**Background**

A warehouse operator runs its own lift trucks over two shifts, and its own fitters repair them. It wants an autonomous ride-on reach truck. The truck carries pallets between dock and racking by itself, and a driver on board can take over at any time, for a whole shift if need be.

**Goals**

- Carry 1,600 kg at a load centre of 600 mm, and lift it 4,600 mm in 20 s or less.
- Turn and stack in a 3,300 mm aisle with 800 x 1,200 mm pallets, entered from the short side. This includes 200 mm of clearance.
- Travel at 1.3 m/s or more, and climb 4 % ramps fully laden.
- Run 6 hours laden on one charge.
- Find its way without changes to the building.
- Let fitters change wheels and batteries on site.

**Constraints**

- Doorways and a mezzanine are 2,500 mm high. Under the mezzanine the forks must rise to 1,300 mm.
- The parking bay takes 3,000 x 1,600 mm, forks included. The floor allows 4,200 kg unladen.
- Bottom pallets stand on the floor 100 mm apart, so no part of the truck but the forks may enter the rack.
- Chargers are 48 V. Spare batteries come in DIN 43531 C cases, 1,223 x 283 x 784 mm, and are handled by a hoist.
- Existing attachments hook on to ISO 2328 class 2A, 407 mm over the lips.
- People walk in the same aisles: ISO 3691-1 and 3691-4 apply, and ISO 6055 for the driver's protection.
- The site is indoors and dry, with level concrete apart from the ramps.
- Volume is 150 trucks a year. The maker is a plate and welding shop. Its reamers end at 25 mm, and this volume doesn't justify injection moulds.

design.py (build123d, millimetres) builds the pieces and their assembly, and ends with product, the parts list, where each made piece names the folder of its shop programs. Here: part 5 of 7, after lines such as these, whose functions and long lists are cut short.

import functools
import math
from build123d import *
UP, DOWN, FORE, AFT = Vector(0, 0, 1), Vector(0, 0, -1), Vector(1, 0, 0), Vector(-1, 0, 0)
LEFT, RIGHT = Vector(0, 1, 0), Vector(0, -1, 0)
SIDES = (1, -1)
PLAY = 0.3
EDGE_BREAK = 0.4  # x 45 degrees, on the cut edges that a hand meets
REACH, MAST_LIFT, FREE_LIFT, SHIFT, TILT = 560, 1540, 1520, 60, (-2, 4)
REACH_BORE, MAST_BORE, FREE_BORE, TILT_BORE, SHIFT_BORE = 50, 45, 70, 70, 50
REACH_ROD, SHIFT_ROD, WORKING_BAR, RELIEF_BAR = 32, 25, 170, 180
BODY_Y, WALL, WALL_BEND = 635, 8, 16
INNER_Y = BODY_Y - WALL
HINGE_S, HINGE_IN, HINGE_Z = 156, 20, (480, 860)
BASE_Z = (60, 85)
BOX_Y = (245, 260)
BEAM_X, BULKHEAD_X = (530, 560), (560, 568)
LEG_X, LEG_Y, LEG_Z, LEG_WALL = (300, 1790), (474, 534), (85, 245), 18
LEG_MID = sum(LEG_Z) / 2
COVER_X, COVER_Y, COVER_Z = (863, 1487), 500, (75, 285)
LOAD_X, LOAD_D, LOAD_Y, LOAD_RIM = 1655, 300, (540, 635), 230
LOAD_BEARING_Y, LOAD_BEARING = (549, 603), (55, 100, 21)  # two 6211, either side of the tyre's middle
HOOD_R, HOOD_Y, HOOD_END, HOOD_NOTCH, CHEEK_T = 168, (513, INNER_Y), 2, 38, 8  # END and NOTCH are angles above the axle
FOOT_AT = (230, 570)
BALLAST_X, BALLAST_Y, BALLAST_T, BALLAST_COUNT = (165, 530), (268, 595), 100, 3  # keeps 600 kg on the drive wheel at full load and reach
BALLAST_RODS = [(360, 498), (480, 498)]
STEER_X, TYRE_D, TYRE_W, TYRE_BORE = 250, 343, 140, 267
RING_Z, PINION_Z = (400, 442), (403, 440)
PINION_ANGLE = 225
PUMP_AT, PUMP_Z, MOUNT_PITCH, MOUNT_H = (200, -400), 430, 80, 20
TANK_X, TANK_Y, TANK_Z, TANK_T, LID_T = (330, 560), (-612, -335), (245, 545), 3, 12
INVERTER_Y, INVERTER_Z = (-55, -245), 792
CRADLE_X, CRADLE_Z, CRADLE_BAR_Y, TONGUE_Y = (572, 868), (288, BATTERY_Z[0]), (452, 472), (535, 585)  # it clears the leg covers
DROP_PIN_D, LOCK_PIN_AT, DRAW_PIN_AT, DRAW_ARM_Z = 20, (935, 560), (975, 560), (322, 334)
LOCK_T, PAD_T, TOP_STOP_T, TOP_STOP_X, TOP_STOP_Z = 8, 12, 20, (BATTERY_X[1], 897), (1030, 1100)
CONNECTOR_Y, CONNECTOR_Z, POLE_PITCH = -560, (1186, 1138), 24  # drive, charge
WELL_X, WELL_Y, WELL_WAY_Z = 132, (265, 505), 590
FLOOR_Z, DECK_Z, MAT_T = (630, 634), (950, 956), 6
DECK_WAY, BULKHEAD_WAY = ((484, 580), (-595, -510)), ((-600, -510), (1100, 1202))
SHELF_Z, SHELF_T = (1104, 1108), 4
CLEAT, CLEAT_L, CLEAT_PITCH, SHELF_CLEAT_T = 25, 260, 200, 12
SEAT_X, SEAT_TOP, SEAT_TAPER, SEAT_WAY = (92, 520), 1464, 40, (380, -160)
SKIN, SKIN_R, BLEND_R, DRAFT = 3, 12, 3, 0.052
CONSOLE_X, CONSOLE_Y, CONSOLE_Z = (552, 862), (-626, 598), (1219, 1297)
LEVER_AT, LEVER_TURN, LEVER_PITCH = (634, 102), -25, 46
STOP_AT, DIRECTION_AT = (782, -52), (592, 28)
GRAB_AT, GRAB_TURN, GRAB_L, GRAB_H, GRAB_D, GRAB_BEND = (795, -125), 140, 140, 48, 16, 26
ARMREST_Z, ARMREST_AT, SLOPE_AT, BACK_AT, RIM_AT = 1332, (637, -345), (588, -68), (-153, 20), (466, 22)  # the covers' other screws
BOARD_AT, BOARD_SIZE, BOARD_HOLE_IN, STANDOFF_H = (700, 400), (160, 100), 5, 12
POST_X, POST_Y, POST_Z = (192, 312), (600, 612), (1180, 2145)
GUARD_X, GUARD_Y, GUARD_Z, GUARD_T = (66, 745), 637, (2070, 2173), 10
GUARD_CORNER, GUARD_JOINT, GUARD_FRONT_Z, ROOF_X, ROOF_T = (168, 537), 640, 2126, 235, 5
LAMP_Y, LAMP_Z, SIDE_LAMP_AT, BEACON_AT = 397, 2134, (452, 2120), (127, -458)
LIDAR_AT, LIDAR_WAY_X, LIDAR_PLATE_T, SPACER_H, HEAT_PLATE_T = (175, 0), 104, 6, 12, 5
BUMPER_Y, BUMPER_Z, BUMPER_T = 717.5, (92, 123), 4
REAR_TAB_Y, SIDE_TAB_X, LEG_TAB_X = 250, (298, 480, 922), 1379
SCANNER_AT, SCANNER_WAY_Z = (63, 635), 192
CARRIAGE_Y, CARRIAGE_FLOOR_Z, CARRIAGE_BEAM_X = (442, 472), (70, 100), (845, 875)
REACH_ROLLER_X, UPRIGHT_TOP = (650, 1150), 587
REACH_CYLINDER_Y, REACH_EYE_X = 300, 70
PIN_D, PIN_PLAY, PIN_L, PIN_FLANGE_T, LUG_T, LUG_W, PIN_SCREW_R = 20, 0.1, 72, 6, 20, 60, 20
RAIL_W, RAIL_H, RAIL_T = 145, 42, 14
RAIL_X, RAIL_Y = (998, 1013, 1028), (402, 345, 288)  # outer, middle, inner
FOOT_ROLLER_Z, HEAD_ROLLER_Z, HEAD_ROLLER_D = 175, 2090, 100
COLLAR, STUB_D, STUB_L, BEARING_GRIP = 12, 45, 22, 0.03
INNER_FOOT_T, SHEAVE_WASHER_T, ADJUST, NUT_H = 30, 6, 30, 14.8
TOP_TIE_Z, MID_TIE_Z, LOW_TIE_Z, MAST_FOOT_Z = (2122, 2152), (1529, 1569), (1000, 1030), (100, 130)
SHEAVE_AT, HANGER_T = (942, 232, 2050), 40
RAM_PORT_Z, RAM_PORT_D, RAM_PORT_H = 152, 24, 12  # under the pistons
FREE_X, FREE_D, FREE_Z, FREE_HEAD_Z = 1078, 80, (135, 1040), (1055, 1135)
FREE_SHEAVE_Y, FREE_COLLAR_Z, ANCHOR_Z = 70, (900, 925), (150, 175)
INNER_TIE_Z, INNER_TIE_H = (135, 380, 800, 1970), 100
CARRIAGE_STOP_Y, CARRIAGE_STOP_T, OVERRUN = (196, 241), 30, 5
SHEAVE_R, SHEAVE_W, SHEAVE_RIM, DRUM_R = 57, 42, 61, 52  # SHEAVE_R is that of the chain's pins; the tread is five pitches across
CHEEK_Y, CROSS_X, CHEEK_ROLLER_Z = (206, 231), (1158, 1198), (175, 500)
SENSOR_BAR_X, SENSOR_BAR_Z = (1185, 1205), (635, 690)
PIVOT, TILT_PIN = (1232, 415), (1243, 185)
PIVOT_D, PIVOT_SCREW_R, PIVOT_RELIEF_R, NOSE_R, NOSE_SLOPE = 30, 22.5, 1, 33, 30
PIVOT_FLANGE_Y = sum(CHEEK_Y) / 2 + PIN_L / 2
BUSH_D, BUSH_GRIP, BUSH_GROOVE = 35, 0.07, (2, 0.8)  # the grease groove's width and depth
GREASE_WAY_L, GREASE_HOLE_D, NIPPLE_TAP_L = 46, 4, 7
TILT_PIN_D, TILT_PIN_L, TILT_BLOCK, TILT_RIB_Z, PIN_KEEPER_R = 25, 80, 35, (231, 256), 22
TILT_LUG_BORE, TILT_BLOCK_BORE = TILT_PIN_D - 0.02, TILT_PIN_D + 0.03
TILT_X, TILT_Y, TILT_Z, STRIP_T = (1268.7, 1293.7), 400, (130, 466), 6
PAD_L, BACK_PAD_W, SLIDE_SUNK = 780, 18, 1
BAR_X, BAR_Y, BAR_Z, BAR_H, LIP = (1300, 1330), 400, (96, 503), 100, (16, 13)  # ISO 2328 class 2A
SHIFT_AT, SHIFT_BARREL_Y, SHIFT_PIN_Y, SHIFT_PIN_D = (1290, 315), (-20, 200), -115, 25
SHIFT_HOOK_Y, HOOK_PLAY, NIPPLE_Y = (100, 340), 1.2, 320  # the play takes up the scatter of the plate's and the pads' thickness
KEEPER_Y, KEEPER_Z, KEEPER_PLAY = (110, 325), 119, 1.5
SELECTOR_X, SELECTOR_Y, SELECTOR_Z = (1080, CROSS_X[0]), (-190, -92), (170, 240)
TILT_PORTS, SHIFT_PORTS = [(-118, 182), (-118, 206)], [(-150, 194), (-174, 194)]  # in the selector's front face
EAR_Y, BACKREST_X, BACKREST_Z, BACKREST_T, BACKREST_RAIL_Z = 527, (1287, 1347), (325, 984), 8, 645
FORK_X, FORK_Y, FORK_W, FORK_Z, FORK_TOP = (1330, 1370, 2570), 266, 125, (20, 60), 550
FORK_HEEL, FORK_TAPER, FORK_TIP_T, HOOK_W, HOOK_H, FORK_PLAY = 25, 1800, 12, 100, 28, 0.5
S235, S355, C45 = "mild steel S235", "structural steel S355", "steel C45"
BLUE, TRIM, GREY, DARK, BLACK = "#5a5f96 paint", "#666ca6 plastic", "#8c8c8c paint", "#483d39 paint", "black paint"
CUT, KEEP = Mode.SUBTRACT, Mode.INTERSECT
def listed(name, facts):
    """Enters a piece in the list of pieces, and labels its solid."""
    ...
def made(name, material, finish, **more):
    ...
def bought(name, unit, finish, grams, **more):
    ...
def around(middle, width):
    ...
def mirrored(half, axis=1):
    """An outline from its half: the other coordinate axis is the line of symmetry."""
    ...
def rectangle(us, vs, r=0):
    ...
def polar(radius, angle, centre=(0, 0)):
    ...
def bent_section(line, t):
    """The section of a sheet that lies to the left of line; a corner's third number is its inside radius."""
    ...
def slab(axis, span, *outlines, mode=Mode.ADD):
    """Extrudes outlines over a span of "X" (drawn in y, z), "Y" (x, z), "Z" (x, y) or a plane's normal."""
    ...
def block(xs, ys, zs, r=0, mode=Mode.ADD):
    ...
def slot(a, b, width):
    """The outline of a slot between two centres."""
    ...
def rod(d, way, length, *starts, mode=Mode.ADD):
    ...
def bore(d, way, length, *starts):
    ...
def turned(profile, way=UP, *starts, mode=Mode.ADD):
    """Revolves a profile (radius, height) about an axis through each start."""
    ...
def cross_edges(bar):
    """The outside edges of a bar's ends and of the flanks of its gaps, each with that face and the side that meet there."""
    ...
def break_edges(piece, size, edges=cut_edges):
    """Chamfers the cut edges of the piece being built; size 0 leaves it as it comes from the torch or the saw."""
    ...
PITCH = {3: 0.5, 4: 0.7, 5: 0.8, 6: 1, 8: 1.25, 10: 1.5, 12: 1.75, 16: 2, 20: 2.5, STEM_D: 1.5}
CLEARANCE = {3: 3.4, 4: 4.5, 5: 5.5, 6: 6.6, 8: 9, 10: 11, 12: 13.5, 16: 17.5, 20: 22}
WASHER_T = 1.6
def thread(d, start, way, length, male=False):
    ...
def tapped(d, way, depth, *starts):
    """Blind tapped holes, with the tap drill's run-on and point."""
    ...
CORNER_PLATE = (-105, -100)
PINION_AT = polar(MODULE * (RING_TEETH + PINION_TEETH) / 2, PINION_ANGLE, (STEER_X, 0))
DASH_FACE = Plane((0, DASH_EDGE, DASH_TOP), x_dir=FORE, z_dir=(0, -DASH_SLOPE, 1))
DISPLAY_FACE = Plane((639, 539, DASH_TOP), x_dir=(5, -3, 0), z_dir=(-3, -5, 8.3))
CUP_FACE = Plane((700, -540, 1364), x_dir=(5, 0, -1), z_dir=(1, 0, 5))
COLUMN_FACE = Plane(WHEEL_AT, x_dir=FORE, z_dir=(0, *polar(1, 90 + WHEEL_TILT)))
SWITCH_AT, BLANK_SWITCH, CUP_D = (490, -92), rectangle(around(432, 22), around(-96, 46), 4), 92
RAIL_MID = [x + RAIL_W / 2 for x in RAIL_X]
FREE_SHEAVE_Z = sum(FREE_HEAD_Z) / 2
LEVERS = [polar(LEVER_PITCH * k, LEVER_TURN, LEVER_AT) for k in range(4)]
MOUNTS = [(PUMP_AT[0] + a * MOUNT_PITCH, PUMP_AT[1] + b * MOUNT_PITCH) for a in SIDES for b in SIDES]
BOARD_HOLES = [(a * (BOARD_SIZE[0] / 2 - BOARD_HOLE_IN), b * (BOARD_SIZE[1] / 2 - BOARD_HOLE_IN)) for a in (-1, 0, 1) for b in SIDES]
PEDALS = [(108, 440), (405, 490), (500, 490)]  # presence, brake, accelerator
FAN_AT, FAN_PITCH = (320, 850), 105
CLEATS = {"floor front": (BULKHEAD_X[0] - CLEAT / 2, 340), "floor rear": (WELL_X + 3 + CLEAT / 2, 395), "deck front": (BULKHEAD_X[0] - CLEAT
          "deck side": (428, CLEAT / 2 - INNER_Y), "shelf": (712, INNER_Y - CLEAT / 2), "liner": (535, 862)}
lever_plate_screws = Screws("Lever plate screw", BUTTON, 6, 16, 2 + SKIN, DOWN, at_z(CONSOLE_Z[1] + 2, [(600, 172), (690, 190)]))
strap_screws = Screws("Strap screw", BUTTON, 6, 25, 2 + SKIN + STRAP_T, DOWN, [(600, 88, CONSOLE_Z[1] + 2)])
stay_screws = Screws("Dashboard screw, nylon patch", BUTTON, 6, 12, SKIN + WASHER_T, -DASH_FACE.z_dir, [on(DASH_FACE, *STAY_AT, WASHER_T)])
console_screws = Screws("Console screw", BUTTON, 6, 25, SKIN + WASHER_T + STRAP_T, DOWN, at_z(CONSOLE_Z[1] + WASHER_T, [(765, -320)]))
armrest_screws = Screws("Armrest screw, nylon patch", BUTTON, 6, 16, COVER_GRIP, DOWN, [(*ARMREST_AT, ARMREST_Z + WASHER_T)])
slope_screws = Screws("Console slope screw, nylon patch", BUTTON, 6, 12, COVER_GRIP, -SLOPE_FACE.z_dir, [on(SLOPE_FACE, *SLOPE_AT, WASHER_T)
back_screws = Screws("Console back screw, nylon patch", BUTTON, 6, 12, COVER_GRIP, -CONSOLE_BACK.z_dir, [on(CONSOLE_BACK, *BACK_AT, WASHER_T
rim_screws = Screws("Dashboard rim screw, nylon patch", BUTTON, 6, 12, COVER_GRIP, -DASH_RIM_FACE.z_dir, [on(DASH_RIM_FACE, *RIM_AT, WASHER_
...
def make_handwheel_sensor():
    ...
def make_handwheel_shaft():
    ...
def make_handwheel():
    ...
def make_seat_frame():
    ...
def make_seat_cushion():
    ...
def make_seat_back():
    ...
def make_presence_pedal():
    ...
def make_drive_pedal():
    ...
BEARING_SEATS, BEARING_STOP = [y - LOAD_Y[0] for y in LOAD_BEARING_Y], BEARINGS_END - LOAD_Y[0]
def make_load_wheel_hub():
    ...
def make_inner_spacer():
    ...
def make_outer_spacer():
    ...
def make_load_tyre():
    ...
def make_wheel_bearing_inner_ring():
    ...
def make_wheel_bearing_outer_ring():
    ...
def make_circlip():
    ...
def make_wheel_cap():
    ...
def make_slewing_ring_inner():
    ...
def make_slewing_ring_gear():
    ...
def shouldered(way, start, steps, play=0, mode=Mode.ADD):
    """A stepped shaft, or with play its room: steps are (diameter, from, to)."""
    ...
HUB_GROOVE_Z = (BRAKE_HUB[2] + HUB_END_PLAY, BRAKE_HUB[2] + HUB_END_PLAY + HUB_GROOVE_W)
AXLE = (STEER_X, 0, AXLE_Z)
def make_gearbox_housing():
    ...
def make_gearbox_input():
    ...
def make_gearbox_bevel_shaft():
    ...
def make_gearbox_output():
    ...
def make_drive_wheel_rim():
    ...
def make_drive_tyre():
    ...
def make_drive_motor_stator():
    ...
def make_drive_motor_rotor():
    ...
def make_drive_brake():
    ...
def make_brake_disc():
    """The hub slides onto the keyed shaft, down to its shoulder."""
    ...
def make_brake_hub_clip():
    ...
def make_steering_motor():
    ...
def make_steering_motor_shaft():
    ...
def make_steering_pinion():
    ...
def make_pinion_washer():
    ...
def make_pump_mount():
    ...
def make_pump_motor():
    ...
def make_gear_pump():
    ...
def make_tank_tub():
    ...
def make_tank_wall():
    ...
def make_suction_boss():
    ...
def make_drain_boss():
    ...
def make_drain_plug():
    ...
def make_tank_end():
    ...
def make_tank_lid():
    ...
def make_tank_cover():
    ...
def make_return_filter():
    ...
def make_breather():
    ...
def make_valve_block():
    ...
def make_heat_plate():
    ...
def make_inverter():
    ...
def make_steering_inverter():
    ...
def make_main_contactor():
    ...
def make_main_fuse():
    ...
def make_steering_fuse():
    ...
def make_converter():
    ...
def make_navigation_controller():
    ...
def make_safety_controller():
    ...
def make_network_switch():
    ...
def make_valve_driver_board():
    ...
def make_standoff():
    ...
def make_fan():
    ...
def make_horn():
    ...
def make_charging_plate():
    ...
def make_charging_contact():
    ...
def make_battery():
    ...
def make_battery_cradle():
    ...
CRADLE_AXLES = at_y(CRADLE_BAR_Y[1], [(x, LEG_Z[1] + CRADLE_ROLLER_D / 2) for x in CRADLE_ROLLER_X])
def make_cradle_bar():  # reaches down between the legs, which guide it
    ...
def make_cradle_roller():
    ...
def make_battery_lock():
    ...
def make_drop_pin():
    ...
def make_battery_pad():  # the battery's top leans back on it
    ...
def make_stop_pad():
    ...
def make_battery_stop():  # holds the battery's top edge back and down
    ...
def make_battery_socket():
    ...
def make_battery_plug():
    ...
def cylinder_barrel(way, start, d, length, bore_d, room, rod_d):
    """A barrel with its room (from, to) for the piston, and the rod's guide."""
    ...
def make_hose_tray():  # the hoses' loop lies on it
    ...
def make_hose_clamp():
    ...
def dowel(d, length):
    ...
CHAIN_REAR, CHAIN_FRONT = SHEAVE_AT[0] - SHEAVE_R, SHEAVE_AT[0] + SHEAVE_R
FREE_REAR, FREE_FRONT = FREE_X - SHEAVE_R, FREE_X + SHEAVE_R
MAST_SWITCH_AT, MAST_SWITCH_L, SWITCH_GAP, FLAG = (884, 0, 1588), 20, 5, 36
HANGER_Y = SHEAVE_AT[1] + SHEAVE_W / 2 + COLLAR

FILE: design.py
@listed("Chain nut", {"bought": "ISO4032 M16", "finish": "zinc steel"})
def make_chain_nut():
    return nut_m16()


def inner_tie(level, screws=None):
    with BuildPart() as tie:
        block((RAIL_X[1], RAIL_X[2]), (-RAIL_Y[2], RAIL_Y[2]), (INNER_TIE_Z[level], INNER_TIE_Z[level] + INNER_TIE_H))
        if screws:
            screws.tap(RAIL_X[2] - RAIL_X[1])
    return tie.part


@made("Inner tie", S355, GREY)
def make_inner_tie():
    return inner_tie(0)


@made("Low clamp tie", S355, GREY)
def make_low_clamp_tie():
    return inner_tie(1, low_clamp_screws)


@made("High clamp tie", S355, GREY)
def make_high_clamp_tie():
    return inner_tie(2, high_clamp_screws)


@made("Stop tie", S355, GREY)
def make_stop_tie():
    return inner_tie(3, carriage_stop_screws)


@made("Carriage stop", S355, GREY)
def make_carriage_stop():  # the cheek's heel meets it just past full free lift
    with BuildPart() as stop:
        block((RAIL_X[2], RAIL_X[2] + CARRIAGE_STOP_T), CARRIAGE_STOP_Y, (INNER_TIE_Z[3], INNER_TIE_Z[3] + INNER_TIE_H))
        carriage_stop_screws.clear()
    return stop.part


@made("Inner foot", S355, GREY)
def make_inner_foot(edge_break=EDGE_BREAK):
    y, low = SHEAVE_AT[1], FREE_Z[0] - INNER_FOOT_T
    ear = [(RAIL_X[1], y - 35), (CHAIN_FRONT - 18, y - 20), (CHAIN_FRONT - 18, y + 20), (RAIL_X[1], y + 35)]
    with BuildPart() as foot:
        slab("Z", (low, FREE_Z[0]), mirrored([*ear, (RAIL_X[1], RAIL_Y[2]), (RAIL_X[2], RAIL_Y[2]), (RAIL_X[2], 190), (1055, 100), (FREE_X + 42, 40, 15)]))
        bore(16, UP, INNER_FOOT_T, *((CHAIN_FRONT, s * y, low) for s in SIDES))
        free_foot_screws.clear()
        break_edges(foot, edge_break)
    return foot.part

@made("Free lift collar", S355, GREY)
def make_free_lift_collar():
    y, (low, high) = FREE_SHEAVE_Y, FREE_COLLAR_Z
    ear = [(RAIL_X[1], y - 28), (FREE_REAR - 15, y - 18), (FREE_REAR - 15, y + 18), (RAIL_X[1], y + 28)]
    with BuildPart() as collar:
        slab("Z", FREE_COLLAR_Z, mirrored([*ear, (RAIL_X[1], RAIL_Y[2]), (RAIL_X[2], RAIL_Y[2]), (RAIL_X[2], y + 30), (FREE_X + 24, 66, 10), (FREE_X + 46, 18, 20)]))
        bore(FREE_D + 0.6, UP, high - low, (FREE_X, 0, low))
        block(around(FREE_X, RAM_PORT_D + 4), (0, FREE_D / 2 + RAM_PORT_H + 2), FREE_COLLAR_Z, 3, CUT)  # passes the barrel's port boss
        bore(16, UP, high - low, *((FREE_REAR, s * y, low) for s in SIDES))
    return collar.part


FREE_RAM = f"single-acting free lift cylinder {FREE_BORE}/50 x {FREE_LIFT // 2}, 180 bar, with burst valve"


@bought("Free lift barrel", FREE_RAM, BLACK, 11000, threads=free_foot_screws.threads())
def make_free_lift_barrel():
    with BuildPart() as barrel:
        cylinder_barrel(UP, (FREE_X, 0, FREE_Z[0]), FREE_D, FREE_Z[1] - FREE_Z[0], FREE_BORE, (30, 90 + FREE_LIFT / 2), 50)
        rod(RAM_PORT_D, LEFT, RAM_PORT_H + 4, (FREE_X, FREE_D / 2 - 4, RAM_PORT_Z))  # port with the burst valve
        free_foot_screws.tap()
    return barrel.part


@bought("Free lift rod", FREE_RAM, "chrome", 13000, threads=free_head_screws.threads())
def make_free_lift_rod():
    with BuildPart() as piston:
        shouldered(UP, (FREE_X, 0, FREE_Z[0]), [(FREE_BORE, 30, 90), (50, 90, FREE_HEAD_Z[0] - FREE_Z[0])])
        free_head_screws.tap()
    return piston.part


HEAD_Y = FREE_SHEAVE_Y - SHEAVE_W / 2 - COLLAR


@made("Sheave head", S355, GREY)
def make_sheave_head():
    with BuildPart() as head:
        block(around(FREE_X, 80), (-HEAD_Y, HEAD_Y), FREE_HEAD_Z)
        free_head_screws.clear()
    return head.part


# ---------------------------------------------------------------- fork carriage

@made("Carriage cheek", S355, GREY)
def make_carriage_cheek(edge_break=EDGE_BREAK):
    (x, z), fall = PIVOT, math.tan(math.radians(NOSE_SLOPE))
    tip, chin = x + NOSE_R, z - NOSE_R * math.tan(math.radians(45 - NOSE_SLOPE / 2))
    nose = [(1205, chin - (tip - 1205) * fall), (tip, chin, NOSE_R), (tip, z + NOSE_R, NOSE_R), (1205, z + NOSE_R)]  # round about the pivot, clear of the shift hook at any tilt
    back, stop = RAIL_X[2] + 6, INNER_TIE_Z[3] - FREE_LIFT - OVERRUN
    heel = [(1062, stop), (back, stop), (back, stop - 40), (1062, stop - 90)]
    with BuildPart() as cheek:
        slab("Y", CHEEK_Y, [(1062, 120, 15), (1205, 120), *nose, (1205, SENSOR_BAR_Z[0]), (1160, SENSOR_BAR_Z[0]), (1062, 545, 15), *heel])
        bore(BUSH_D, LEFT, 25, (x, CHEEK_Y[0], z))
        break_edges(cheek, edge_break)
    return cheek.part


@made("Pivot bush", "phosphor bronze", "bronze")
def make_pivot_bush():  # its groove leads the grease round to the loaded side
    half, inside, outside = (PIN_L - 2 * LUG_T - 0.6) / 2, PIVOT_D / 2, (BUSH_D + BUSH_GRIP) / 2
    with BuildPart() as bush:
        turned([(inside, -half), (BUSH_D / 2 - 0.4, -half), (outside, 1.5 - half), (outside, half), (inside, half)])
        turned(rectangle((0, inside + BUSH_GROOVE[1]), around(0, BUSH_GROOVE[0])), mode=CUT)
    return bush.part


@made("Pivot flange pin", "alloy steel 42CrMo4", "steel")
def make_pivot_flange_pin():  # greased from a nipple in its flange; its screw keeps the cross hole upright, out of the loaded side
    r, core = (PIVOT_D - PIN_PLAY) / 2, (6 - PITCH[6]) / 2
    with BuildPart() as pin:
        flanged_pin(PIVOT_D, PIVOT_SCREW_R)
        with Locations((0, 0, -PIVOT_RELIEF_R)):
            Torus(r, PIVOT_RELIEF_R, mode=CUT)  # run-out for the grinding wheel
        turned([(0, 0), (3, 0), (3, NIPPLE_TAP_L), (core, NIPPLE_TAP_L), (core, GREASE_WAY_L), (0, GREASE_WAY_L + 0.6 * core)], DOWN, (0, 0, PIN_FLANGE_T), mode=CUT)
        bore(GREASE_HOLE_D, LEFT, PIVOT_D, (0, -PIVOT_D / 2, -PIN_L / 2))
    return pin.part


@made("Cross plate", S355, GREY)
def make_cross_plate(edge_break=EDGE_BREAK):
    with BuildPart() as plate:
        slab("X", CROSS_X, rectangle((-CHEEK_Y[0], CHEEK_Y[0]), (120, 540)))
        slab("X", CROSS_X, rectangle((-130, 130), (320, 440), 20), mode=CUT)
        bore(88, FORE, 40, (CROSS_X[0], 0, TILT_PIN[1]))
        slab("X", CROSS_X, rectangle((SELECTOR_Y[0] + 4, SELECTOR_Y[1] - 10), around(SHIFT_PORTS[0][1], 50), 10), mode=CUT)  # the selector's hoses pass here
        tilt_cylinder_screws.tap()
        selector_screws.clear()
        break_edges(plate, edge_break)
    return plate.part


@made("Chain lug", S355, GREY)
def make_chain_lug():
    ys = around(0, 38)
    with BuildPart() as plate:
        slab("Z", ANCHOR_Z, [(CROSS_X[0], ys[0]), (CROSS_X[0], ys[1]), (FREE_FRONT - 19, ys[1], 15), (FREE_FRONT - 19, ys[0], 15)])
        bore(CLEARANCE[16], UP, 25, (FREE_FRONT, 0, ANCHOR_Z[0]))
    return plate.part


@made("Sensor bar", S355, "#6a6a6a paint")
def make_sensor_bar(edge_break=EDGE_BREAK):
    with BuildPart() as bar:
        slab("X", SENSOR_BAR_X, rectangle((-423, 423), SENSOR_BAR_Z, 12))
        bore(5, FORE, 20, *((SENSOR_BAR_X[0], s * 410, SENSOR_BAR_Z[1] - 13) for s in SIDES))
        break_edges(bar, edge_break)
    return bar.part


@made("Wire tab", S235, "#6a6a6a paint")
def make_wire_tab():
    z = sum(SENSOR_BAR_Z) / 2
    with BuildPart() as plate:
        slab("X", (SENSOR_BAR_X[1], SENSOR_BAR_X[1] + 4), rectangle((-482, -390), around(z, 38), 4))
        slab("X", (SENSOR_BAR_X[1], SENSOR_BAR_X[1] + 4), slot((-465, z), (-450, z), 7), mode=CUT)
    return plate.part


@bought("Pallet camera", "3D pallet pose and load presence camera 24 V 6 W", "#303030 plastic", 400)
def make_pallet_camera():  # between the forks, behind their faces; it shifts with them
    (y, z), x = PALLET_CAMERA_AT, BAR_X[1]
    with BuildPart() as camera:
        slab("X", (x, x + 4), rectangle(around(y, 126), around(z, 40), 4))
        slab("X", (x + 4, x + 32), rectangle(around(y, 94), around(z, 40), 6))
        rod(18, FORE, 2, *((x + 32, side, z) for side in around(y, 50)))
        pallet_camera_screws.clear()
    return camera.part


@bought("Selector valve", "6/2 solenoid selector valve 180 bar, coil 24 V 1 A, with junction box", "steel", 3000, threads=selector_screws.threads())
def make_selector_valve():
    with BuildPart() as valve:
        block(SELECTOR_X, SELECTOR_Y, SELECTOR_Z, 4)
        rod(40, DOWN, 42, (sum(SELECTOR_X) / 2, sum(SELECTOR_Y) / 2, SELECTOR_Z[0]))
        selector_screws.tap()
    return valve.part


TILT_CYLINDER = f"double-acting tilt cylinder {TILT_BORE}/30 x 26, 180 bar, with holding valve and position encoder"
TILT_AXIS, TILT_EYE_Y, TILT_VALVE_Y = Vector(1126, 0, TILT_PIN[1]), around(0, TILT_PIN_L - 2 * LUG_T - 1), -86
TILT_STROKE = [round((PIVOT[1] - TILT_PIN[1]) * math.tan(math.radians(angle)) + spare) for angle, spare in zip(TILT, (-1, 1))]


@bought("Tilt cylinder barrel", TILT_CYLINDER, BLACK, 3500)
def make_tilt_cylinder_barrel():
    with BuildPart() as barrel:
        slab("X", (CROSS_X[1], CROSS_X[1] + 12), rectangle(around(0, 132), around(TILT_PIN[1], 100), 10))
        cylinder_barrel(FORE, TILT_AXIS, 86, CROSS_X[1] - TILT_AXIS.X, TILT_BORE, (18 + TILT_STROKE[0], 46 + TILT_STROKE[1]), 30)
        block((CROSS_X[1], CROSS_X[1] + 24), (TILT_VALVE_Y, -66), around(SHIFT_PORTS[0][1], 50))  # holding valve, with both ports
        tilt_cylinder_screws.clear()
    return barrel.part


@bought("Tilt cylinder rod", TILT_CYLINDER, "chrome", 1400)
def make_tilt_cylinder_rod():
    x, z = TILT_PIN
    with BuildPart() as piston:
        shouldered(FORE, TILT_AXIS, [(TILT_BORE, 18, 46), (30, 46, x - 23 - TILT_AXIS.X)])
        slab("Y", TILT_EYE_Y, rectangle(around(x, 46), around(z, 52), 6))
        slab("Y", TILT_EYE_Y, rectangle(around(x, TILT_BLOCK + 0.6), around(z, TILT_BLOCK + 4)), mode=CUT)
    return piston.part


@made("Tilt block", "phosphor bronze", "bronze")
def make_tilt_block():  # slides in the rod's eye as the pin swings through its arc
    with BuildPart() as slider:
        block(around(0, TILT_BLOCK), TILT_EYE_Y, around(0, TILT_BLOCK))
        bore(TILT_BLOCK_BORE, LEFT, TILT_PIN_L, (0, -TILT_PIN_L / 2, 0))
    return slider.part


@bought("Tilt rod pin", f"hardened dowel pin DIN 6325 {TILT_PIN_D} m6 x {TILT_PIN_L}", "steel", 305)
def make_tilt_rod_pin():
    return dowel(TILT_PIN_D, TILT_PIN_L)


@made("Tilt plate", S355, GREY)
def make_tilt_plate(edge_break=EDGE_BREAK):
    with BuildPart() as plate:
        slab("X", TILT_X, rectangle((-TILT_Y, TILT_Y), TILT_Z, 10))
        slab("X", TILT_X, rectangle((SHIFT_PIN_Y - SHIFT - 30, SHIFT_BARREL_Y[1] + PLAY), around(SHIFT_AT[1], SHIFT_BARREL_D + 8), 4), mode=CUT)  # its end takes the cylinder's thrust
        strip_screws.tap(25)
        shift_screws.tap(25)
        back_pad_screws.tap(25)
        top_pad_screws.tap()
        break_edges(plate, edge_break)
    return plate.part


@made("Pivot lug", S355, GREY)
def make_pivot_lug():
    return lug(TILT_X[0] - PIVOT[0], PIVOT_D, PIVOT_SCREW_R)


@made("Tilt lug", S355, GREY)
def make_tilt_lug():
    x, z = TILT_PIN
    with BuildPart() as eye:
        slab("Y", around(0, LUG_T), [(TILT_X[0], z - 34), (TILT_X[0], z + 34), (x - 23, z + 34, 18), (x - 23, z - 34, 18)])
        bore(TILT_LUG_BORE, LEFT, LUG_T, (x, -LUG_T / 2, z))
        bore(8, LEFT, LUG_T, (x, -LUG_T / 2, z - PIN_KEEPER_R))
    return eye.part


@bought("Pin keeper washer", "large plain washer ISO 7093 M8", "zinc steel", 6)
def make_pin_keeper_washer():  # laps over the end of the pin
    with BuildPart() as ring:
        turned(rectangle((4.2, 12), (-2, 0)))
    return ring.part


@made("Tilt rib", S355, GREY)
def make_tilt_rib():  # carries the cylinder's thrust out to the pivots
    with BuildPart() as rib:
        slab("Z", TILT_RIB_Z, mirrored([(TILT_X[0], 270), (TILT_X[0] - 15, 270, 5), (TILT_X[0] - 52, 90, 40)]))
    return rib.part


@made("Wear strip", "acetal (POM)", "white plastic")
def make_wear_strip():
    with BuildPart() as strip:
        slab("X", (TILT_X[1], TILT_X[1] + STRIP_T), rectangle((-330, 330), around(TILT_Z[0] + 25, 36), 4))
        strip_screws.clear()
    return strip.part


@made("Top pad", "acetal (POM)", "white plastic")
def make_top_pad():  # bears the weight of load and forks
    with BuildPart() as pad:
        block(TILT_X, around(0, PAD_L), (TILT_Z[1], TILT_Z[1] + STRIP_T), 4)
        top_pad_screws.clear()
    return pad.part


@made("Back pad", "acetal (POM)", "white plastic")
def make_back_pad():  # bears the hooks' pull
    with BuildPart() as pad:
        slab("X", (TILT_X[0] - STRIP_T, TILT_X[0]), rectangle(around(0, PAD_L), (TILT_Z[1] - BACK_PAD_W, TILT_Z[1]), 4))
        back_pad_screws.clear()
    return pad.part


SHIFT_CYLINDER = f"double-acting side shift cylinder {SHIFT_BORE}/{SHIFT_ROD} x {2 * SHIFT}, 180 bar, with position encoder"
SHIFT_AXIS, SHIFT_BARREL_D = Vector(SHIFT_AT[0], SHIFT_BARREL_Y[1], SHIFT_AT[1]), SHIFT_BORE + 10
SHIFT_PORT_X, SHIFT_PORT_Y = SHIFT_AT[0] - SHIFT_BARREL_D / 2 - 8, (SHIFT_BARREL_Y[0] + 25, SHIFT_BARREL_Y[1] - 18)
SHIFT_PIN_L, SHIFT_PIN_BORE = 55, SHIFT_PIN_D - 0.03


@bought("Shift cylinder barrel", SHIFT_CYLINDER, BLACK, 3500)
def make_shift_cylinder_barrel():
    with BuildPart() as barrel:
        slab("X", (TILT_X[1], TILT_X[1] + 12), *(rectangle(around(y, 34), around(SHIFT_AT[1], 130), 8) for y in around(sum(SHIFT_BARREL_Y) / 2, 160)))
        rod(18, FORE, 12, *((SHIFT_PORT_X, y, SHIFT_AT[1]) for y in SHIFT_PORT_Y))  # a port in each end cap
        cylinder_barrel(RIGHT, SHIFT_AXIS, SHIFT_BARREL_D, SHIFT_BARREL_Y[1] - SHIFT_BARREL_Y[0], SHIFT_BORE, (30, 60 + 2 * SHIFT), SHIFT_ROD)
        shift_screws.clear()
    return barrel.part


@bought("Shift cylinder rod", SHIFT_CYLINDER, "chrome", 1400)
def make_shift_cylinder_rod():
    (y, z), xs = (SHIFT_PIN_Y, SHIFT_AT[1]), (BAR_X[1] - SHIFT_PIN_L, BAR_X[0] - 0.5)
    with BuildPart() as piston:
        shouldered(RIGHT, SHIFT_AXIS, [(SHIFT_BORE, 30 + SHIFT, 60 + SHIFT), (SHIFT_ROD, 60 + SHIFT, SHIFT_AXIS.Y - y - 28)])
        slab("X", xs, [(y - 25, z - 25, 25), (y + 33, z - 25, 10), (y + 33, z + 25, 10), (y - 25, z + 25, 25)])
        bore(SHIFT_PIN_D + 0.05, FORE, SHIFT_PIN_L, (xs[0], y, z))
    return piston.part


@bought("Shift pin", f"hardened dowel pin DIN 6325 {SHIFT_PIN_D} m6 x {SHIFT_PIN_L}", "steel", 210)
def make_shift_pin():
    return dowel(SHIFT_PIN_D, SHIFT_PIN_L)


NOTCH, NOTCH_PITCH, NOTCH_COUNT, HOOK_GAP = (16, 10), FORK_Y / 4, 11, (HOOK_W + 12, 2 * LIP[1])


@made("Lower bar", S355, "#6a6a6a paint")
def make_lower_bar(edge_break=EDGE_BREAK):
    low = BAR_Z[0]
    with BuildPart() as bar:
        block(BAR_X, (-BAR_Y, BAR_Y), (low, low + BAR_H))
        block((BAR_X[0], BAR_X[1] - LIP[0]), (-BAR_Y, BAR_Y), (low, low + LIP[1]), mode=CUT)
        block(BAR_X, around(0, HOOK_GAP[0]), (low, low + HOOK_GAP[1]), mode=CUT)  # the forks go on here
        keeper_screws.clear()
        pallet_camera_screws.tap()
        break_edges(bar, edge_break, cross_edges)
    return bar.part


@made("Upper bar", S355, "#6a6a6a paint")
def make_upper_bar():
    top = BAR_Z[1]
    with BuildPart() as bar:
        block(BAR_X, (-BAR_Y, BAR_Y), (top - BAR_H, top))
        block((BAR_X[0], BAR_X[1] - LIP[0]), (-BAR_Y, BAR_Y), (top - LIP[1], top), mode=CUT)
        slab("Z", (top - NOTCH[1], top), *(rectangle(BAR_X, around((k - NOTCH_COUNT // 2) * NOTCH_PITCH, NOTCH[0])) for k in range(NOTCH_COUNT)), mode=CUT)
    return bar.part


POSTS_Z = (BAR_Z[0] + BAR_H, BAR_Z[1] - BAR_H)


@made("Frame post", S355, "#6a6a6a paint")
def make_frame_post():
    with BuildPart() as post:
        block(BAR_X, (BAR_Y - 40, BAR_Y), POSTS_Z)
    return post.part


@made("Shift post", S355, "#6a6a6a paint")
def make_shift_post():
    with BuildPart() as post:
        block(BAR_X, around(SHIFT_PIN_Y, 50), POSTS_Z)
        bore(SHIFT_PIN_BORE, FORE, BAR_X[1] - BAR_X[0], (BAR_X[0], SHIFT_PIN_Y, SHIFT_AT[1]))
    return post.part


@made("Frame ear", S355, "#6a6a6a paint")
def make_frame_ear():
    top = BAR_Z[1] - LIP[1] - 2
    horn = [(BAR_Y, BAR_Z[1] + 17), (BAR_Y + 25, BAR_Z[1] + 17, 8), (BAR_Y + 25, top, 6)]  # stops the fork's hook at the end of the bar, ISO 3691-1
    with BuildPart() as ear:
        slab("X", BAR_X, [*horn, (EAR_Y, top), (EAR_Y, BACKREST_Z[0] + 4), (492, BACKREST_Z[0] + 10, 10), (478, 385, 12), (BAR_Y, 392)])
        backrest_screws.tap()
    return ear.part


HOOK_LIP_X, HOOK_SEAT_Z = TILT_X[0] - STRIP_T - HOOK_PLAY, TILT_Z[1] + STRIP_T + 0.05
HOOK_BACK_X, HOOK_Z, HOOK_PREP = BAR_X[0] - 55, (449, BAR_Z[1] - LIP[1] - 1), 8
NIPPLE_AT = (HOOK_BACK_X, NIPPLE_Y, TILT_Z[1] + 2)  # it feeds the corner between the two pads


@made("Shift hook", S355, GREY)
def make_shift_hook():  # its milled faces slide on the pads; the top edge is bevelled for the weld
    low, top = HOOK_Z
    with BuildPart() as hook:
        slab("Y", SHIFT_HOOK_Y, [(BAR_X[0], HOOK_SEAT_Z), (BAR_X[0], top - HOOK_PREP), (BAR_X[0] - HOOK_PREP, top), (HOOK_BACK_X, top), (HOOK_BACK_X, low), (HOOK_LIP_X, low), (HOOK_LIP_X, HOOK_SEAT_Z)])
        bore(6, FORE, HOOK_LIP_X - HOOK_BACK_X, NIPPLE_AT)
    return hook.part


@bought("Grease nipple", "grease nipple DIN 71412 A M6", "zinc steel", 3, threads=[thread(6, (0, 0, 0), DOWN, 5, True)])
def make_grease_nipple():
    with BuildPart() as nipple:
        slab("Z", (0, 3), [polar(7 / math.sqrt(3), 60 * k) for k in range(6)])
        turned([(0, -5), (3, -5), (3, 3), (2, 5), (3.25, 7.5), (1.5, 10), (0, 10)])
    return nipple.part


@made("Keeper", S355, GREY)
def make_keeper():
    seat, back, low = TILT_Z[0] - KEEPER_PLAY, TILT_X[0] - HOOK_PLAY, BAR_Z[0] + LIP[1] + 1
    with BuildPart() as keeper:
        slab("Y", around(0, 25), [(BAR_X[0], seat), (BAR_X[0], low), (back - 18, low, 10), (back - 18, seat + 16, 4), (back, seat + 16), (back, seat)])
        tapped(10, AFT, keeper_screws.depth, (BAR_X[0], 0, KEEPER_Z))
    return keeper.part


@made("Backrest hoop", S235, GREY)
def make_backrest_hoop(edge_break=EDGE_BREAK):
    y = EAR_Y + BACKREST_T
    with BuildPart() as hoop:
        slab("X", BACKREST_X, bent_section(mirrored([(y, BACKREST_Z[0]), (y, BACKREST_Z[1], 8 * BACKREST_T)], 0), BACKREST_T))
        slab("Y", (-y, y), [(BACKREST_X[0], BACKREST_RAIL_Z - 10), (BACKREST_X[0] + 18, BACKREST_RAIL_Z), (BACKREST_X[0], BACKREST_Z[1] - 10 * BACKREST_T)], mode=CUT)
        backrest_screws.clear()
        break_edges(hoop, edge_break)
    return hoop.part


@made("Backrest rail", S235, GREY)
def make_backrest_rail():
    with BuildPart() as flat:
        block((BACKREST_X[1] - 20, BACKREST_X[1]), (-EAR_Y, EAR_Y), (BACKREST_RAIL_Z, BACKREST_RAIL_Z + 10))
    return flat.part


@made("Backrest slat", S235, "#6a6a6a paint")
def make_backrest_slat():
    with BuildPart() as slat:
        block((BACKREST_X[1] - 10, BACKREST_X[1] - 4), around(0, 50), (BACKREST_RAIL_Z + 10, BACKREST_Z[1] - BACKREST_T))
    return slat.part


LATCH_AT, LATCH_D, LATCH_PIN_D = (BAR_X[1] - 13, 0, BAR_Z[1] + HOOK_H), 20, NOTCH[0] - 2 * FORK_PLAY
SENSOR_SEATS = [(seat.X, s * FORK_W / 2, seat.Z) for seat, _ in fork_sensor_screws.seats[:2] for s in SIDES]
FORK_THREADS = [thread(LATCH_D, LATCH_AT, DOWN, HOOK_H), *(thread(4, seat, way, fork_sensor_screws.depth) for seat, way in zip(SENSOR_SEATS, (RIGHT, LEFT) * 2))]


@bought("Fork", "forged fork 125 x 40 x 1200, ISO 2328 class 2A, 1,100 kg at 600 mm, drilled for a sensor", "#909090 paint", 62000, threads=FORK_THREADS)
def make_fork():
    (back, face, tip), (low, high), half = FORK_X, FORK_Z, FORK_W / 2
    hook = [(back, 0), (back, HOOK_H), (BAR_X[0] - 4, HOOK_H, 6), (BAR_X[0] - 4, 1 - LIP[1]), (back - LIP[0] - FORK_PLAY, 1 - LIP[1]), (back - LIP[0] - FORK_PLAY, 0)]
    with BuildPart() as fork:
        slab("Y", (-half, half), bent_section([(back, FORK_TOP), (back, low, FORK_HEEL), (tip, low)], face - back))
        slab("Y", (-half, half), [(FORK_TAPER, low), (tip, high - FORK_TIP_T), (tip, low)], mode=CUT)
        slab("Z", (low, FORK_TOP), mirrored([(back, half), (tip - 110, half, 200), (tip, half - 12, 45)]), mode=KEEP)
        slab("Y", around(0, HOOK_W), [(x, BAR_Z[1] + z, *r) for x, z, *r in hook], [(x, BAR_Z[0] - FORK_PLAY - z, *r) for x, z, *r in hook])
        bore(LATCH_D, DOWN, HOOK_H, LATCH_AT)
        bore(NOTCH[0], DOWN, HOOK_H + LIP[1], LATCH_AT)
        tapped(4, RIGHT, fork_sensor_screws.depth, *SENSOR_SEATS[::2])
        tapped(4, LEFT, fork_sensor_screws.depth, *SENSOR_SEATS[1::2])
    return fork.part


@bought("Fork latch", f"fork latch M{LATCH_D} with sprung pin {LATCH_PIN_D:g} and knob, for ISO 2328 class 2", "zinc steel", 90, threads=[thread(LATCH_D, (0, 0, 0), DOWN, 24, True)])
def make_fork_latch():
    pin, body, tip = LATCH_PIN_D / 2, LATCH_D / 2, 2 - HOOK_H - NOTCH[1]
    with BuildPart() as latch:
        turned([(0, tip), (pin, tip), (pin, -24), (body, -24), (body, 0), (12, 0), (12, 4), (4, 4), (4, 8), (8, 8), (8, 13), (0, 13)])
    return latch.part


@bought("Fork sensor", "fork tip light sensor in its guard, 24 V", GREY, 300)
def make_fork_sensor():
    inner = FORK_Y - FORK_W / 2
    with BuildPart() as sensor:
        slab("Z", (34, 50), [(1440, inner), (1440, inner - 12), (1980, inner - 12), (2005, inner)])
        fork_sensor_screws.clear()
    return sensor.part


# ---------------------------------------------------------------- assembly

def facing(point, way, x_dir=None):
    """The place of a piece whose z axis points along way."""
    return Plane(point, x_dir=x_dir, z_dir=way).location


def across(point, way=LEFT):
    """The places of a round piece on the left side, and on the right."""
    x, y, z = point
    return [facing((x, s * y, z), way * s, FORE) for s in SIDES]


def flipped(z):
    """A flat piece of the left side, and the same turned over about the height z for the right."""
    return [Pos(), Pos(0, 0, 2 * z) * Rot(180, 0, 0)]


def swung(x):
    """A piece of the left side, and the same turned end for end about x for the right."""
    return [Pos(), Pos(2 * x, 0, 0) * Rot(0, 0, 180)]


def moved_over(ys):
    """A plate of the left side, and the same moved to the right."""
    return [Pos(), Pos(0, -sum(ys), 0)]


if __name__ == "__main__":
    corners = [Pos(SCANNER_AT[0], s * SCANNER_AT[1]) * Rot(0, 0, s * 135) for s in SIDES]
    load_wheels = across((LOAD_X, LOAD_Y[0], LOAD_D / 2))
    wheel_bearings = [wheel * Pos(0, 0, z) for wheel in load_wheels for z in BEARING_SEATS]
    drive_wheel = facing(AXLE, LEFT, AFT)
    cleats = [*(Pos(*CLEATS[name], FLOOR_Z[0]) * Rot(0, 0, 90) for name in ("floor front", "floor rear")), Pos(*CLEATS["deck front"], DECK_Z[0]) * Rot(0, 0, 90), Pos(*CLEATS["deck side"], DECK_Z[0]),
              facing((CLEATS["liner"][0], INNER_Y - CLEAT, CLEATS["liner"][1]), RIGHT, UP)]
    tabs = [*(Pos(0, s * REAR_TAB_Y, BUMPER_Z[1]) * Rot(0, 0, 90) for s in SIDES), *(Pos(x, s * BODY_Y, BUMPER_Z[1]) * Rot(0, 0, 90 - 90 * s) for x in SIDE_TAB_X for s in SIDES)]
    lug_ys = around(0, PIN_L - LUG_T)
    cylinder_lugs = [facing((REACH_EYE_X, REACH_CYLINDER_Y + y, LEG_MID), LEFT, DOWN) for y in lug_ys]
    pivot_pins = across((PIVOT[0], PIVOT_FLANGE_Y, PIVOT[1]))
    reach_rollers = [place for x in REACH_ROLLER_X for place in across((x, CARRIAGE_Y[1], LEG_MID))]
    head_rollers = [place for k in range(2) for place in across((RAIL_X[k + 1] + RAIL_T + HEAD_ROLLER_D / 2 + 0.2, RAIL_Y[k] - RAIL_T, HEAD_ROLLER_Z), RIGHT)]
    middle_rollers, inner_rollers = (across((RAIL_MID[k], RAIL_Y[k + 1], FOOT_ROLLER_Z)) for k in range(2))
    carriage_rollers = [place for z in CHEEK_ROLLER_Z for place in across((RAIL_MID[2], CHEEK_Y[1], z))]
    mast_sheaves, free_sheaves = across((SHEAVE_AT[0], HANGER_Y, SHEAVE_AT[2]), RIGHT), across((FREE_X, HEAD_Y, FREE_SHEAVE_Z))
    anchor_seats = [(CHAIN_FRONT, SHEAVE_AT[1], FREE_Z[0]), (FREE_REAR, FREE_SHEAVE_Y, FREE_COLLAR_Z[1])]
    adjuster_seats = [(CHAIN_REAR, SHEAVE_AT[1], MID_TIE_Z), (FREE_FRONT, FREE_SHEAVE_Y, ANCHOR_Z)]
    levers = [Pos(*spot, CONSOLE_Z[1] + 2) * Rot(0, 0, LEVER_TURN) for spot in LEVERS]
    stop_button, direction_switch = (Pos(*spot, CONSOLE_Z[1]) * Rot(0, 0, 10) for spot in (STOP_AT, DIRECTION_AT))
    key_switch, service_socket = (DISPLAY_FACE.location * Pos(*spot) for spot in (KEY_SWITCH_AT, SOCKET_AT))
    lamp_switch, mast_switch = DASH_FACE.location * Pos(*SWITCH_AT), facing(Vector(MAST_SWITCH_AT) + FORE * 6, FORE)
    ring_nuts = [*(place * Pos(0, 0, -2 - SKIN) for place in levers), *(place * Pos(0, 0, -SKIN) for place in (stop_button, direction_switch, key_switch, service_socket, lamp_switch)), mast_switch * Pos(0, 0, -6)]
    side_lamps = [Pos(SIDE_LAMP_AT[0], s * GUARD_Y, SIDE_LAMP_AT[1]) * Rot(0, 0, 90 - 90 * s) for s in SIDES]
    buffers = [*(facing((BEAM_X[1], s * sum(CARRIAGE_Y) / 2, LEG_MID), FORE) for s in SIDES), *(facing((LEG_X[1], s * 497, LEG_MID), AFT) for s in SIDES)]
    forks = [Pos(0, s * FORK_Y) for s in SIDES]
    hooks = moved_over(SHIFT_HOOK_Y)
    nipples = [*(place * facing(NIPPLE_AT, AFT) for place in hooks), *(place * Pos(0, 0, PIN_FLANGE_T) for place in pivot_pins)]

    grommets = [*(corner * facing((CORNER_PLATE[0], 0, SCANNER_WAY_Z), AFT) for corner in corners), facing((WELL_X + 3, PEDALS[0][1], WELL_WAY_Z), FORE),
                *(facing((*spot, FLOOR_Z[0]), DOWN) for spot in PEDALS), facing((*SEAT_WAY, DECK_Z[0]), DOWN), facing((*BEACON_AT, GUARD_Z[1] - ROOF_T), DOWN), facing((LIDAR_WAY_X, 0, GUARD_Z[1]), DOWN),
                *(corner * facing((CORNER_PLATE[1] + 4, 0, SCANNER_WAY_Z), FORE) for corner in corners), facing((GUARD_X[0] + GUARD_T, 0, 2141), FORE)]
    board = Pos(*BOARD_AT, SHELF_Z[0] + STANDOFF_H)

    assembly = Compound(children=[
        *[place * make_base_plate() for place in flipped(sum(BASE_Z) / 2)],  # Base plate
        Pos() * make_left_leg_channel(),  # Left leg channel-1
        Pos() * make_right_leg_channel(),  # Right leg channel-1
        Pos() * make_cross_beam(),  # Cross beam-1
        Pos() * make_hose_tray(),  # Hose tray-1
        *[face.location * make_hose_clamp() for face in CLAMP_FACES],  # Hose clamp
        *[place * make_wheel_box_wall() for place in moved_over(BOX_Y)],  # Wheel box wall
        Pos() * make_bulkhead(),  # Bulkhead-1
        Pos() * make_drive_plate(),  # Drive plate-1
        Pos() * make_left_side_plate(),  # Left side plate-1
        Pos() * make_right_side_plate(),  # Right side plate-1
        Pos() * make_side_disc(),  # Side disc-1
        Pos() * make_rear_skirt(),  # Rear skirt-1
        Pos() * make_left_leg_cover(),  # Left leg cover-1
        Pos() * make_right_leg_cover(),  # Right leg cover-1
        *[place * make_leg_sole() for place in swung(sum(COVER_X) / 2)],  # Leg sole
        Pos() * make_left_wheel_hood(),  # Left wheel hood-1
        Pos() * make_right_wheel_hood(),  # Right wheel hood-1
        *[place * make_hood_cheek() for place in moved_over((HOOD_Y[0], HOOD_Y[0] + CHEEK_T))],  # Hood cheek
        *[place * make_stub_axle() for place in across((LOAD_X, LEG_Y[1], LOAD_D / 2))],  # Stub axle
        *[Pos(FOOT_AT[0], s * FOOT_AT[1], BASE_Z[0] - 32) * make_tip_foot() for s in SIDES],  # Tip foot
        Pos() * make_corner_plate(),  # Corner plate-1
        Pos() * make_right_corner_plate(),  # Right corner plate-1
        Pos() * make_step_plate(),  # Step plate-1
        Pos() * make_step_well(),  # Step well-1
        Pos() * make_liner_strip(),  # Liner strip-1
        *[Pos(0, y) * make_pump_leg() for y in around(PUMP_AT[1], 226)],  # Pump leg
        Pos() * make_pump_table(),  # Pump table-1
        *[place * make_cleat() for place in cleats],  # Cleat
        *[Pos(CLEATS["shelf"][0], s * CLEATS["shelf"][1], SHELF_Z[0]) * make_shelf_cleat() for s in SIDES],  # Shelf cleat
        *[place * make_post_pad() for place in moved_over((POST_Y[1], INNER_Y))],  # Post pad
        *[Pos(x, -INNER_Y, FAN_AT[1]) * make_fan_strip() for x in around(FAN_AT[0], FAN_PITCH)],  # Fan strip
        *[place * make_cylinder_lug() for place in cylinder_lugs],  # Cylinder lug
        facing((REACH_EYE_X, REACH_CYLINDER_Y - PIN_L / 2, LEG_MID), RIGHT, DOWN) * make_flange_pin(),  # Flange pin-1
        *[place * make_end_stop() for place in moved_over((497, 497))],  # End stop
        *[place * make_reach_buffer() for place in buffers],  # Reach buffer
        *[Pos(0, 0, LEG_Z[1] + k * BALLAST_T) * make_ballast_plate() for k in range(BALLAST_COUNT)],  # Ballast plate
        *[Pos(x, y, LEG_Z[1] - LEG_WALL + BALLAST_ROD_L) * make_ballast_rod() for x, y in BALLAST_RODS],  # Ballast rod
        *[Pos(x, y, LEG_Z[1] + BALLAST_COUNT * BALLAST_T) * make_ballast_nut() for x, y in BALLAST_RODS],  # Ballast nut
        *[place * make_load_wheel_hub() for place in load_wheels],  # Load wheel hub
        *[place * make_load_tyre() for place in load_wheels],  # Load tyre
        *[place * make_wheel_bearing_inner_ring() for place in wheel_bearings],  # Wheel bearing inner ring
        *[place * make_wheel_bearing_outer_ring() for place in wheel_bearings],  # Wheel bearing outer ring
        *[place * Pos(0, 0, LOAD_BEARING[2]) * make_inner_spacer() for place in wheel_bearings[::2]],  # Inner spacer
        *[place * Pos(0, 0, LOAD_BEARING[2]) * make_outer_spacer() for place in wheel_bearings[::2]],  # Outer spacer
        *[place * Pos(0, 0, -3) * make_circlip() for place in wheel_bearings[::2]],  # Circlip
        *[place * make_wheel_cap() for place in across((LOAD_X, LOAD_Y[1], LOAD_D / 2))],  # Wheel cap
        Pos() * make_slewing_ring_inner(),  # Slewing ring inner-1
        Pos() * make_slewing_ring_gear(),  # Slewing ring gear-1
        Pos() * make_gearbox_housing(),  # Gearbox housing-1
        Pos() * make_gearbox_input(),  # Gearbox input-1
        Pos() * make_gearbox_bevel_shaft(),  # Gearbox bevel shaft-1
        Pos() * make_gearbox_output(),  # Gearbox output-1
        drive_wheel * make_drive_wheel_rim(),  # Drive wheel rim-1
        drive_wheel * make_drive_tyre(),  # Drive tyre-1
        Pos() * make_drive_motor_stator(),  # Drive motor stator-1
        Pos() * make_drive_motor_rotor(),  # Drive motor rotor-1
        Pos() * make_drive_brake(),  # Drive brake-1
        Pos() * make_brake_disc(),  # Brake disc-1
        Pos(STEER_X, 0, HUB_GROOVE_Z[0]) * Rot(0, 0, 180) * make_brake_hub_clip(),  # Brake hub clip-1
        Pos() * make_steering_motor(),  # Steering motor-1
        Pos() * make_steering_motor_shaft(),  # Steering motor shaft-1
        Pos(*PINION_AT, PINION_Z[0]) * Rot(0, 0, PINION_ANGLE) * make_steering_pinion(),  # Steering pinion-1
        Pos(*PINION_AT, PINION_Z[0] - 8) * make_pinion_washer(),  # Pinion washer-1
        *[Pos(*spot, PUMP_Z) * make_pump_mount() for spot in MOUNTS],  # Pump mount
        Pos() * make_pump_motor(),  # Pump motor-1
        Pos() * make_gear_pump(),  # Gear pump-1
        Pos() * make_tank_tub(),  # Tank tub-1
        Pos() * make_tank_wall(),  # Tank wall-1
        Pos() * make_suction_boss(),  # Suction boss-1
        Pos() * make_drain_boss(),  # Drain boss-1
        Pos() * make_drain_plug(),  # Drain plug-1
        *[Pos(0, y) * make_tank_end() for y in (TANK_Y[0] + 4, TANK_Y[1] - 4 - TANK_T)],  # Tank end
        Pos() * make_tank_lid(),  # Tank lid-1
        Pos() * make_tank_cover(),  # Tank cover-1
        Pos() * make_return_filter(),  # Return filter-1
        Pos() * make_breather(),  # Breather-1
        Pos() * make_valve_block(),  # Valve block-1
        Pos() * make_heat_plate(),  # Heat plate-1
        *[Pos(0, y - INVERTER_Y[0]) * make_inverter() for y in INVERTER_Y],  # Inverter
        Pos() * make_steering_inverter(),  # Steering inverter-1
        Pos() * make_main_contactor(),  # Main contactor-1
        Pos() * make_main_fuse(),  # Main fuse-1
        Pos() * make_steering_fuse(),  # Steering fuse-1
        Pos() * make_converter(),  # Converter-1
        Pos() * make_fan(),  # Fan-1
        Pos() * make_horn(),  # Horn-1
        Pos() * make_charging_plate(),  # Charging plate-1
        *[Pos(0, 0, z) * make_charging_contact() for z in (0, 50)],  # Charging contact
        Pos() * make_battery_cradle(),  # Battery cradle-1
        *[place * make_cradle_bar() for place in moved_over(CRADLE_BAR_Y)],  # Cradle bar
        *[place * make_cradle_roller() for axle in CRADLE_AXLES for place in across(axle)],  # Cradle roller
        Pos() * make_battery(),  # Battery-1
        *[place * make_battery_lock() for place in moved_over(TONGUE_Y)],  # Battery lock
        *[Pos(*spot, CRADLE_Z[1]) * make_drop_pin() for spot in mirrored([LOCK_PIN_AT])],  # Drop pin
        *[Pos(0, s * 350) * make_battery_pad() for s in SIDES],  # Battery pad
        *[place * make_stop_pad() for place in moved_over((INNER_Y - PAD_T, INNER_Y))],  # Stop pad
        *[place * make_battery_stop() for place in moved_over((INNER_Y - PAD_T - TOP_STOP_T, INNER_Y - PAD_T))],  # Battery stop
        *[Pos(0, 0, z - CONNECTOR_Z[0]) * make_battery_socket() for z in CONNECTOR_Z],  # Battery socket
        *[Pos(0, 0, z - CONNECTOR_Z[0]) * make_battery_plug() for z in CONNECTOR_Z],  # Battery plug
        Pos() * make_shelf(),  # Shelf-1
        *[Pos(seat.X, seat.Y, SHELF_Z[1]) * make_console_post() for seat, _ in lever_plate_screws.seats],  # Console post
        *[Pos(seat.X, seat.Y, SHELF_Z[1]) * make_strap_post() for seat, _ in strap_screws.seats + console_screws.seats],  # Strap post
        Pos(*ARMREST_AT, SHELF_Z[1]) * make_armrest_post(),  # Armrest post-1
        Pos() * make_console_stay(),  # Console stay-1
        Pos() * make_console_lug(),  # Console lug-1
        Pos() * make_dashboard_lug(),  # Dashboard lug-1
        Pos() * make_navigation_controller(),  # Navigation controller-1
        Pos() * make_safety_controller(),  # Safety controller-1
        Pos() * make_network_switch(),  # Network switch-1
        *[place * make_grommet() for place in grommets],  # Grommet
        *[facing(seat + way * WASHER_T, -way) * make_console_washer() for screws in (console_screws, armrest_screws, slope_screws, back_screws) for seat, way in screws.seats],  # Console washer
        *[facing(seat + way * WASHER_T, -way) * make_dashboard_washer() for seat, way in stay_screws.seats + rim_screws.seats],  # Dashboard washer
        Pos() * make_grab_strap(),  # Grab strap-1
        Pos() * make_dashboard_stay(),  # Dashboard stay-1
        Pos(0, 0, DECK_Z[1]) * make_deck_edge_trim(),  # Deck edge trim-1
        facing((BULKHEAD_X[0], sum(BULKHEAD_WAY[0]), 0), AFT, RIGHT) * make_bulkhead_edge_trim(),  # Bulkhead edge trim-1
        board * make_valve_driver_board(),  # Valve driver board-1
        *[board * Pos(*hole, -STANDOFF_H) * make_standoff() for hole in BOARD_HOLES],  # Standoff
        Pos() * make_floor_plate(),  # Floor plate-1
        Pos() * make_riser(),  # Riser-1
        Pos() * make_door_jamb(),  # Door jamb-1
        Pos() * make_floor_mat(),  # Floor mat-1
        Pos() * make_step_mat(),  # Step mat-1
        Pos(*PEDALS[0], FLOOR_Z[1]) * make_presence_pedal(),  # Presence pedal-1
        *[Pos(*spot, FLOOR_Z[1]) * make_drive_pedal() for spot in PEDALS[1:]],  # Drive pedal
        Pos() * make_liner(),  # Liner-1
        Pos() * make_seat_deck(),  # Seat deck-1
        Pos() * make_seat_frame(),  # Seat frame-1
        Pos() * make_seat_cushion(),  # Seat cushion-1
        Pos() * make_seat_back(),  # Seat back-1
        Pos() * make_cabinet(),  # Cabinet-1
        Pos() * make_cabinet_end(),  # Cabinet end-1
        Pos() * make_rear_door(),  # Rear door-1
        *[Pos(0, 0, z) * make_hinge_pin_half() for z in HINGE_Z],  # Hinge pin half
        *[Pos(0, 0, z) * make_hinge_socket_half() for z in HINGE_Z],  # Hinge socket half
        Pos() * make_dashboard(),  # Dashboard-1
        *[facing((seat.X, POST_Y[0], seat.Z), RIGHT) * make_dashboard_post() for seat, _ in tray_screws.seats],  # Dashboard post
        Pos() * make_document_tray(),  # Document tray-1
        Pos() * make_tall_divider(),  # Tall divider-1
        Pos() * make_short_divider(),  # Short divider-1
        Pos() * make_column_bracket(),  # Column bracket-1
        COLUMN_FACE.location * make_handwheel_sensor(),  # Handwheel sensor-1
        COLUMN_FACE.location * make_handwheel_shaft(),  # Handwheel shaft-1
        COLUMN_FACE.location * make_handwheel(),  # Handwheel-1
        Pos() * make_console(),  # Console-1
        CUP_FACE.location * make_cup_holder(),  # Cup holder-1
        Pos() * make_lever_plate(),  # Lever plate-1
        Pos(*GRAB_AT, CONSOLE_Z[1]) * Rot(0, 0, GRAB_TURN) * make_grab_bar(),  # Grab bar-1
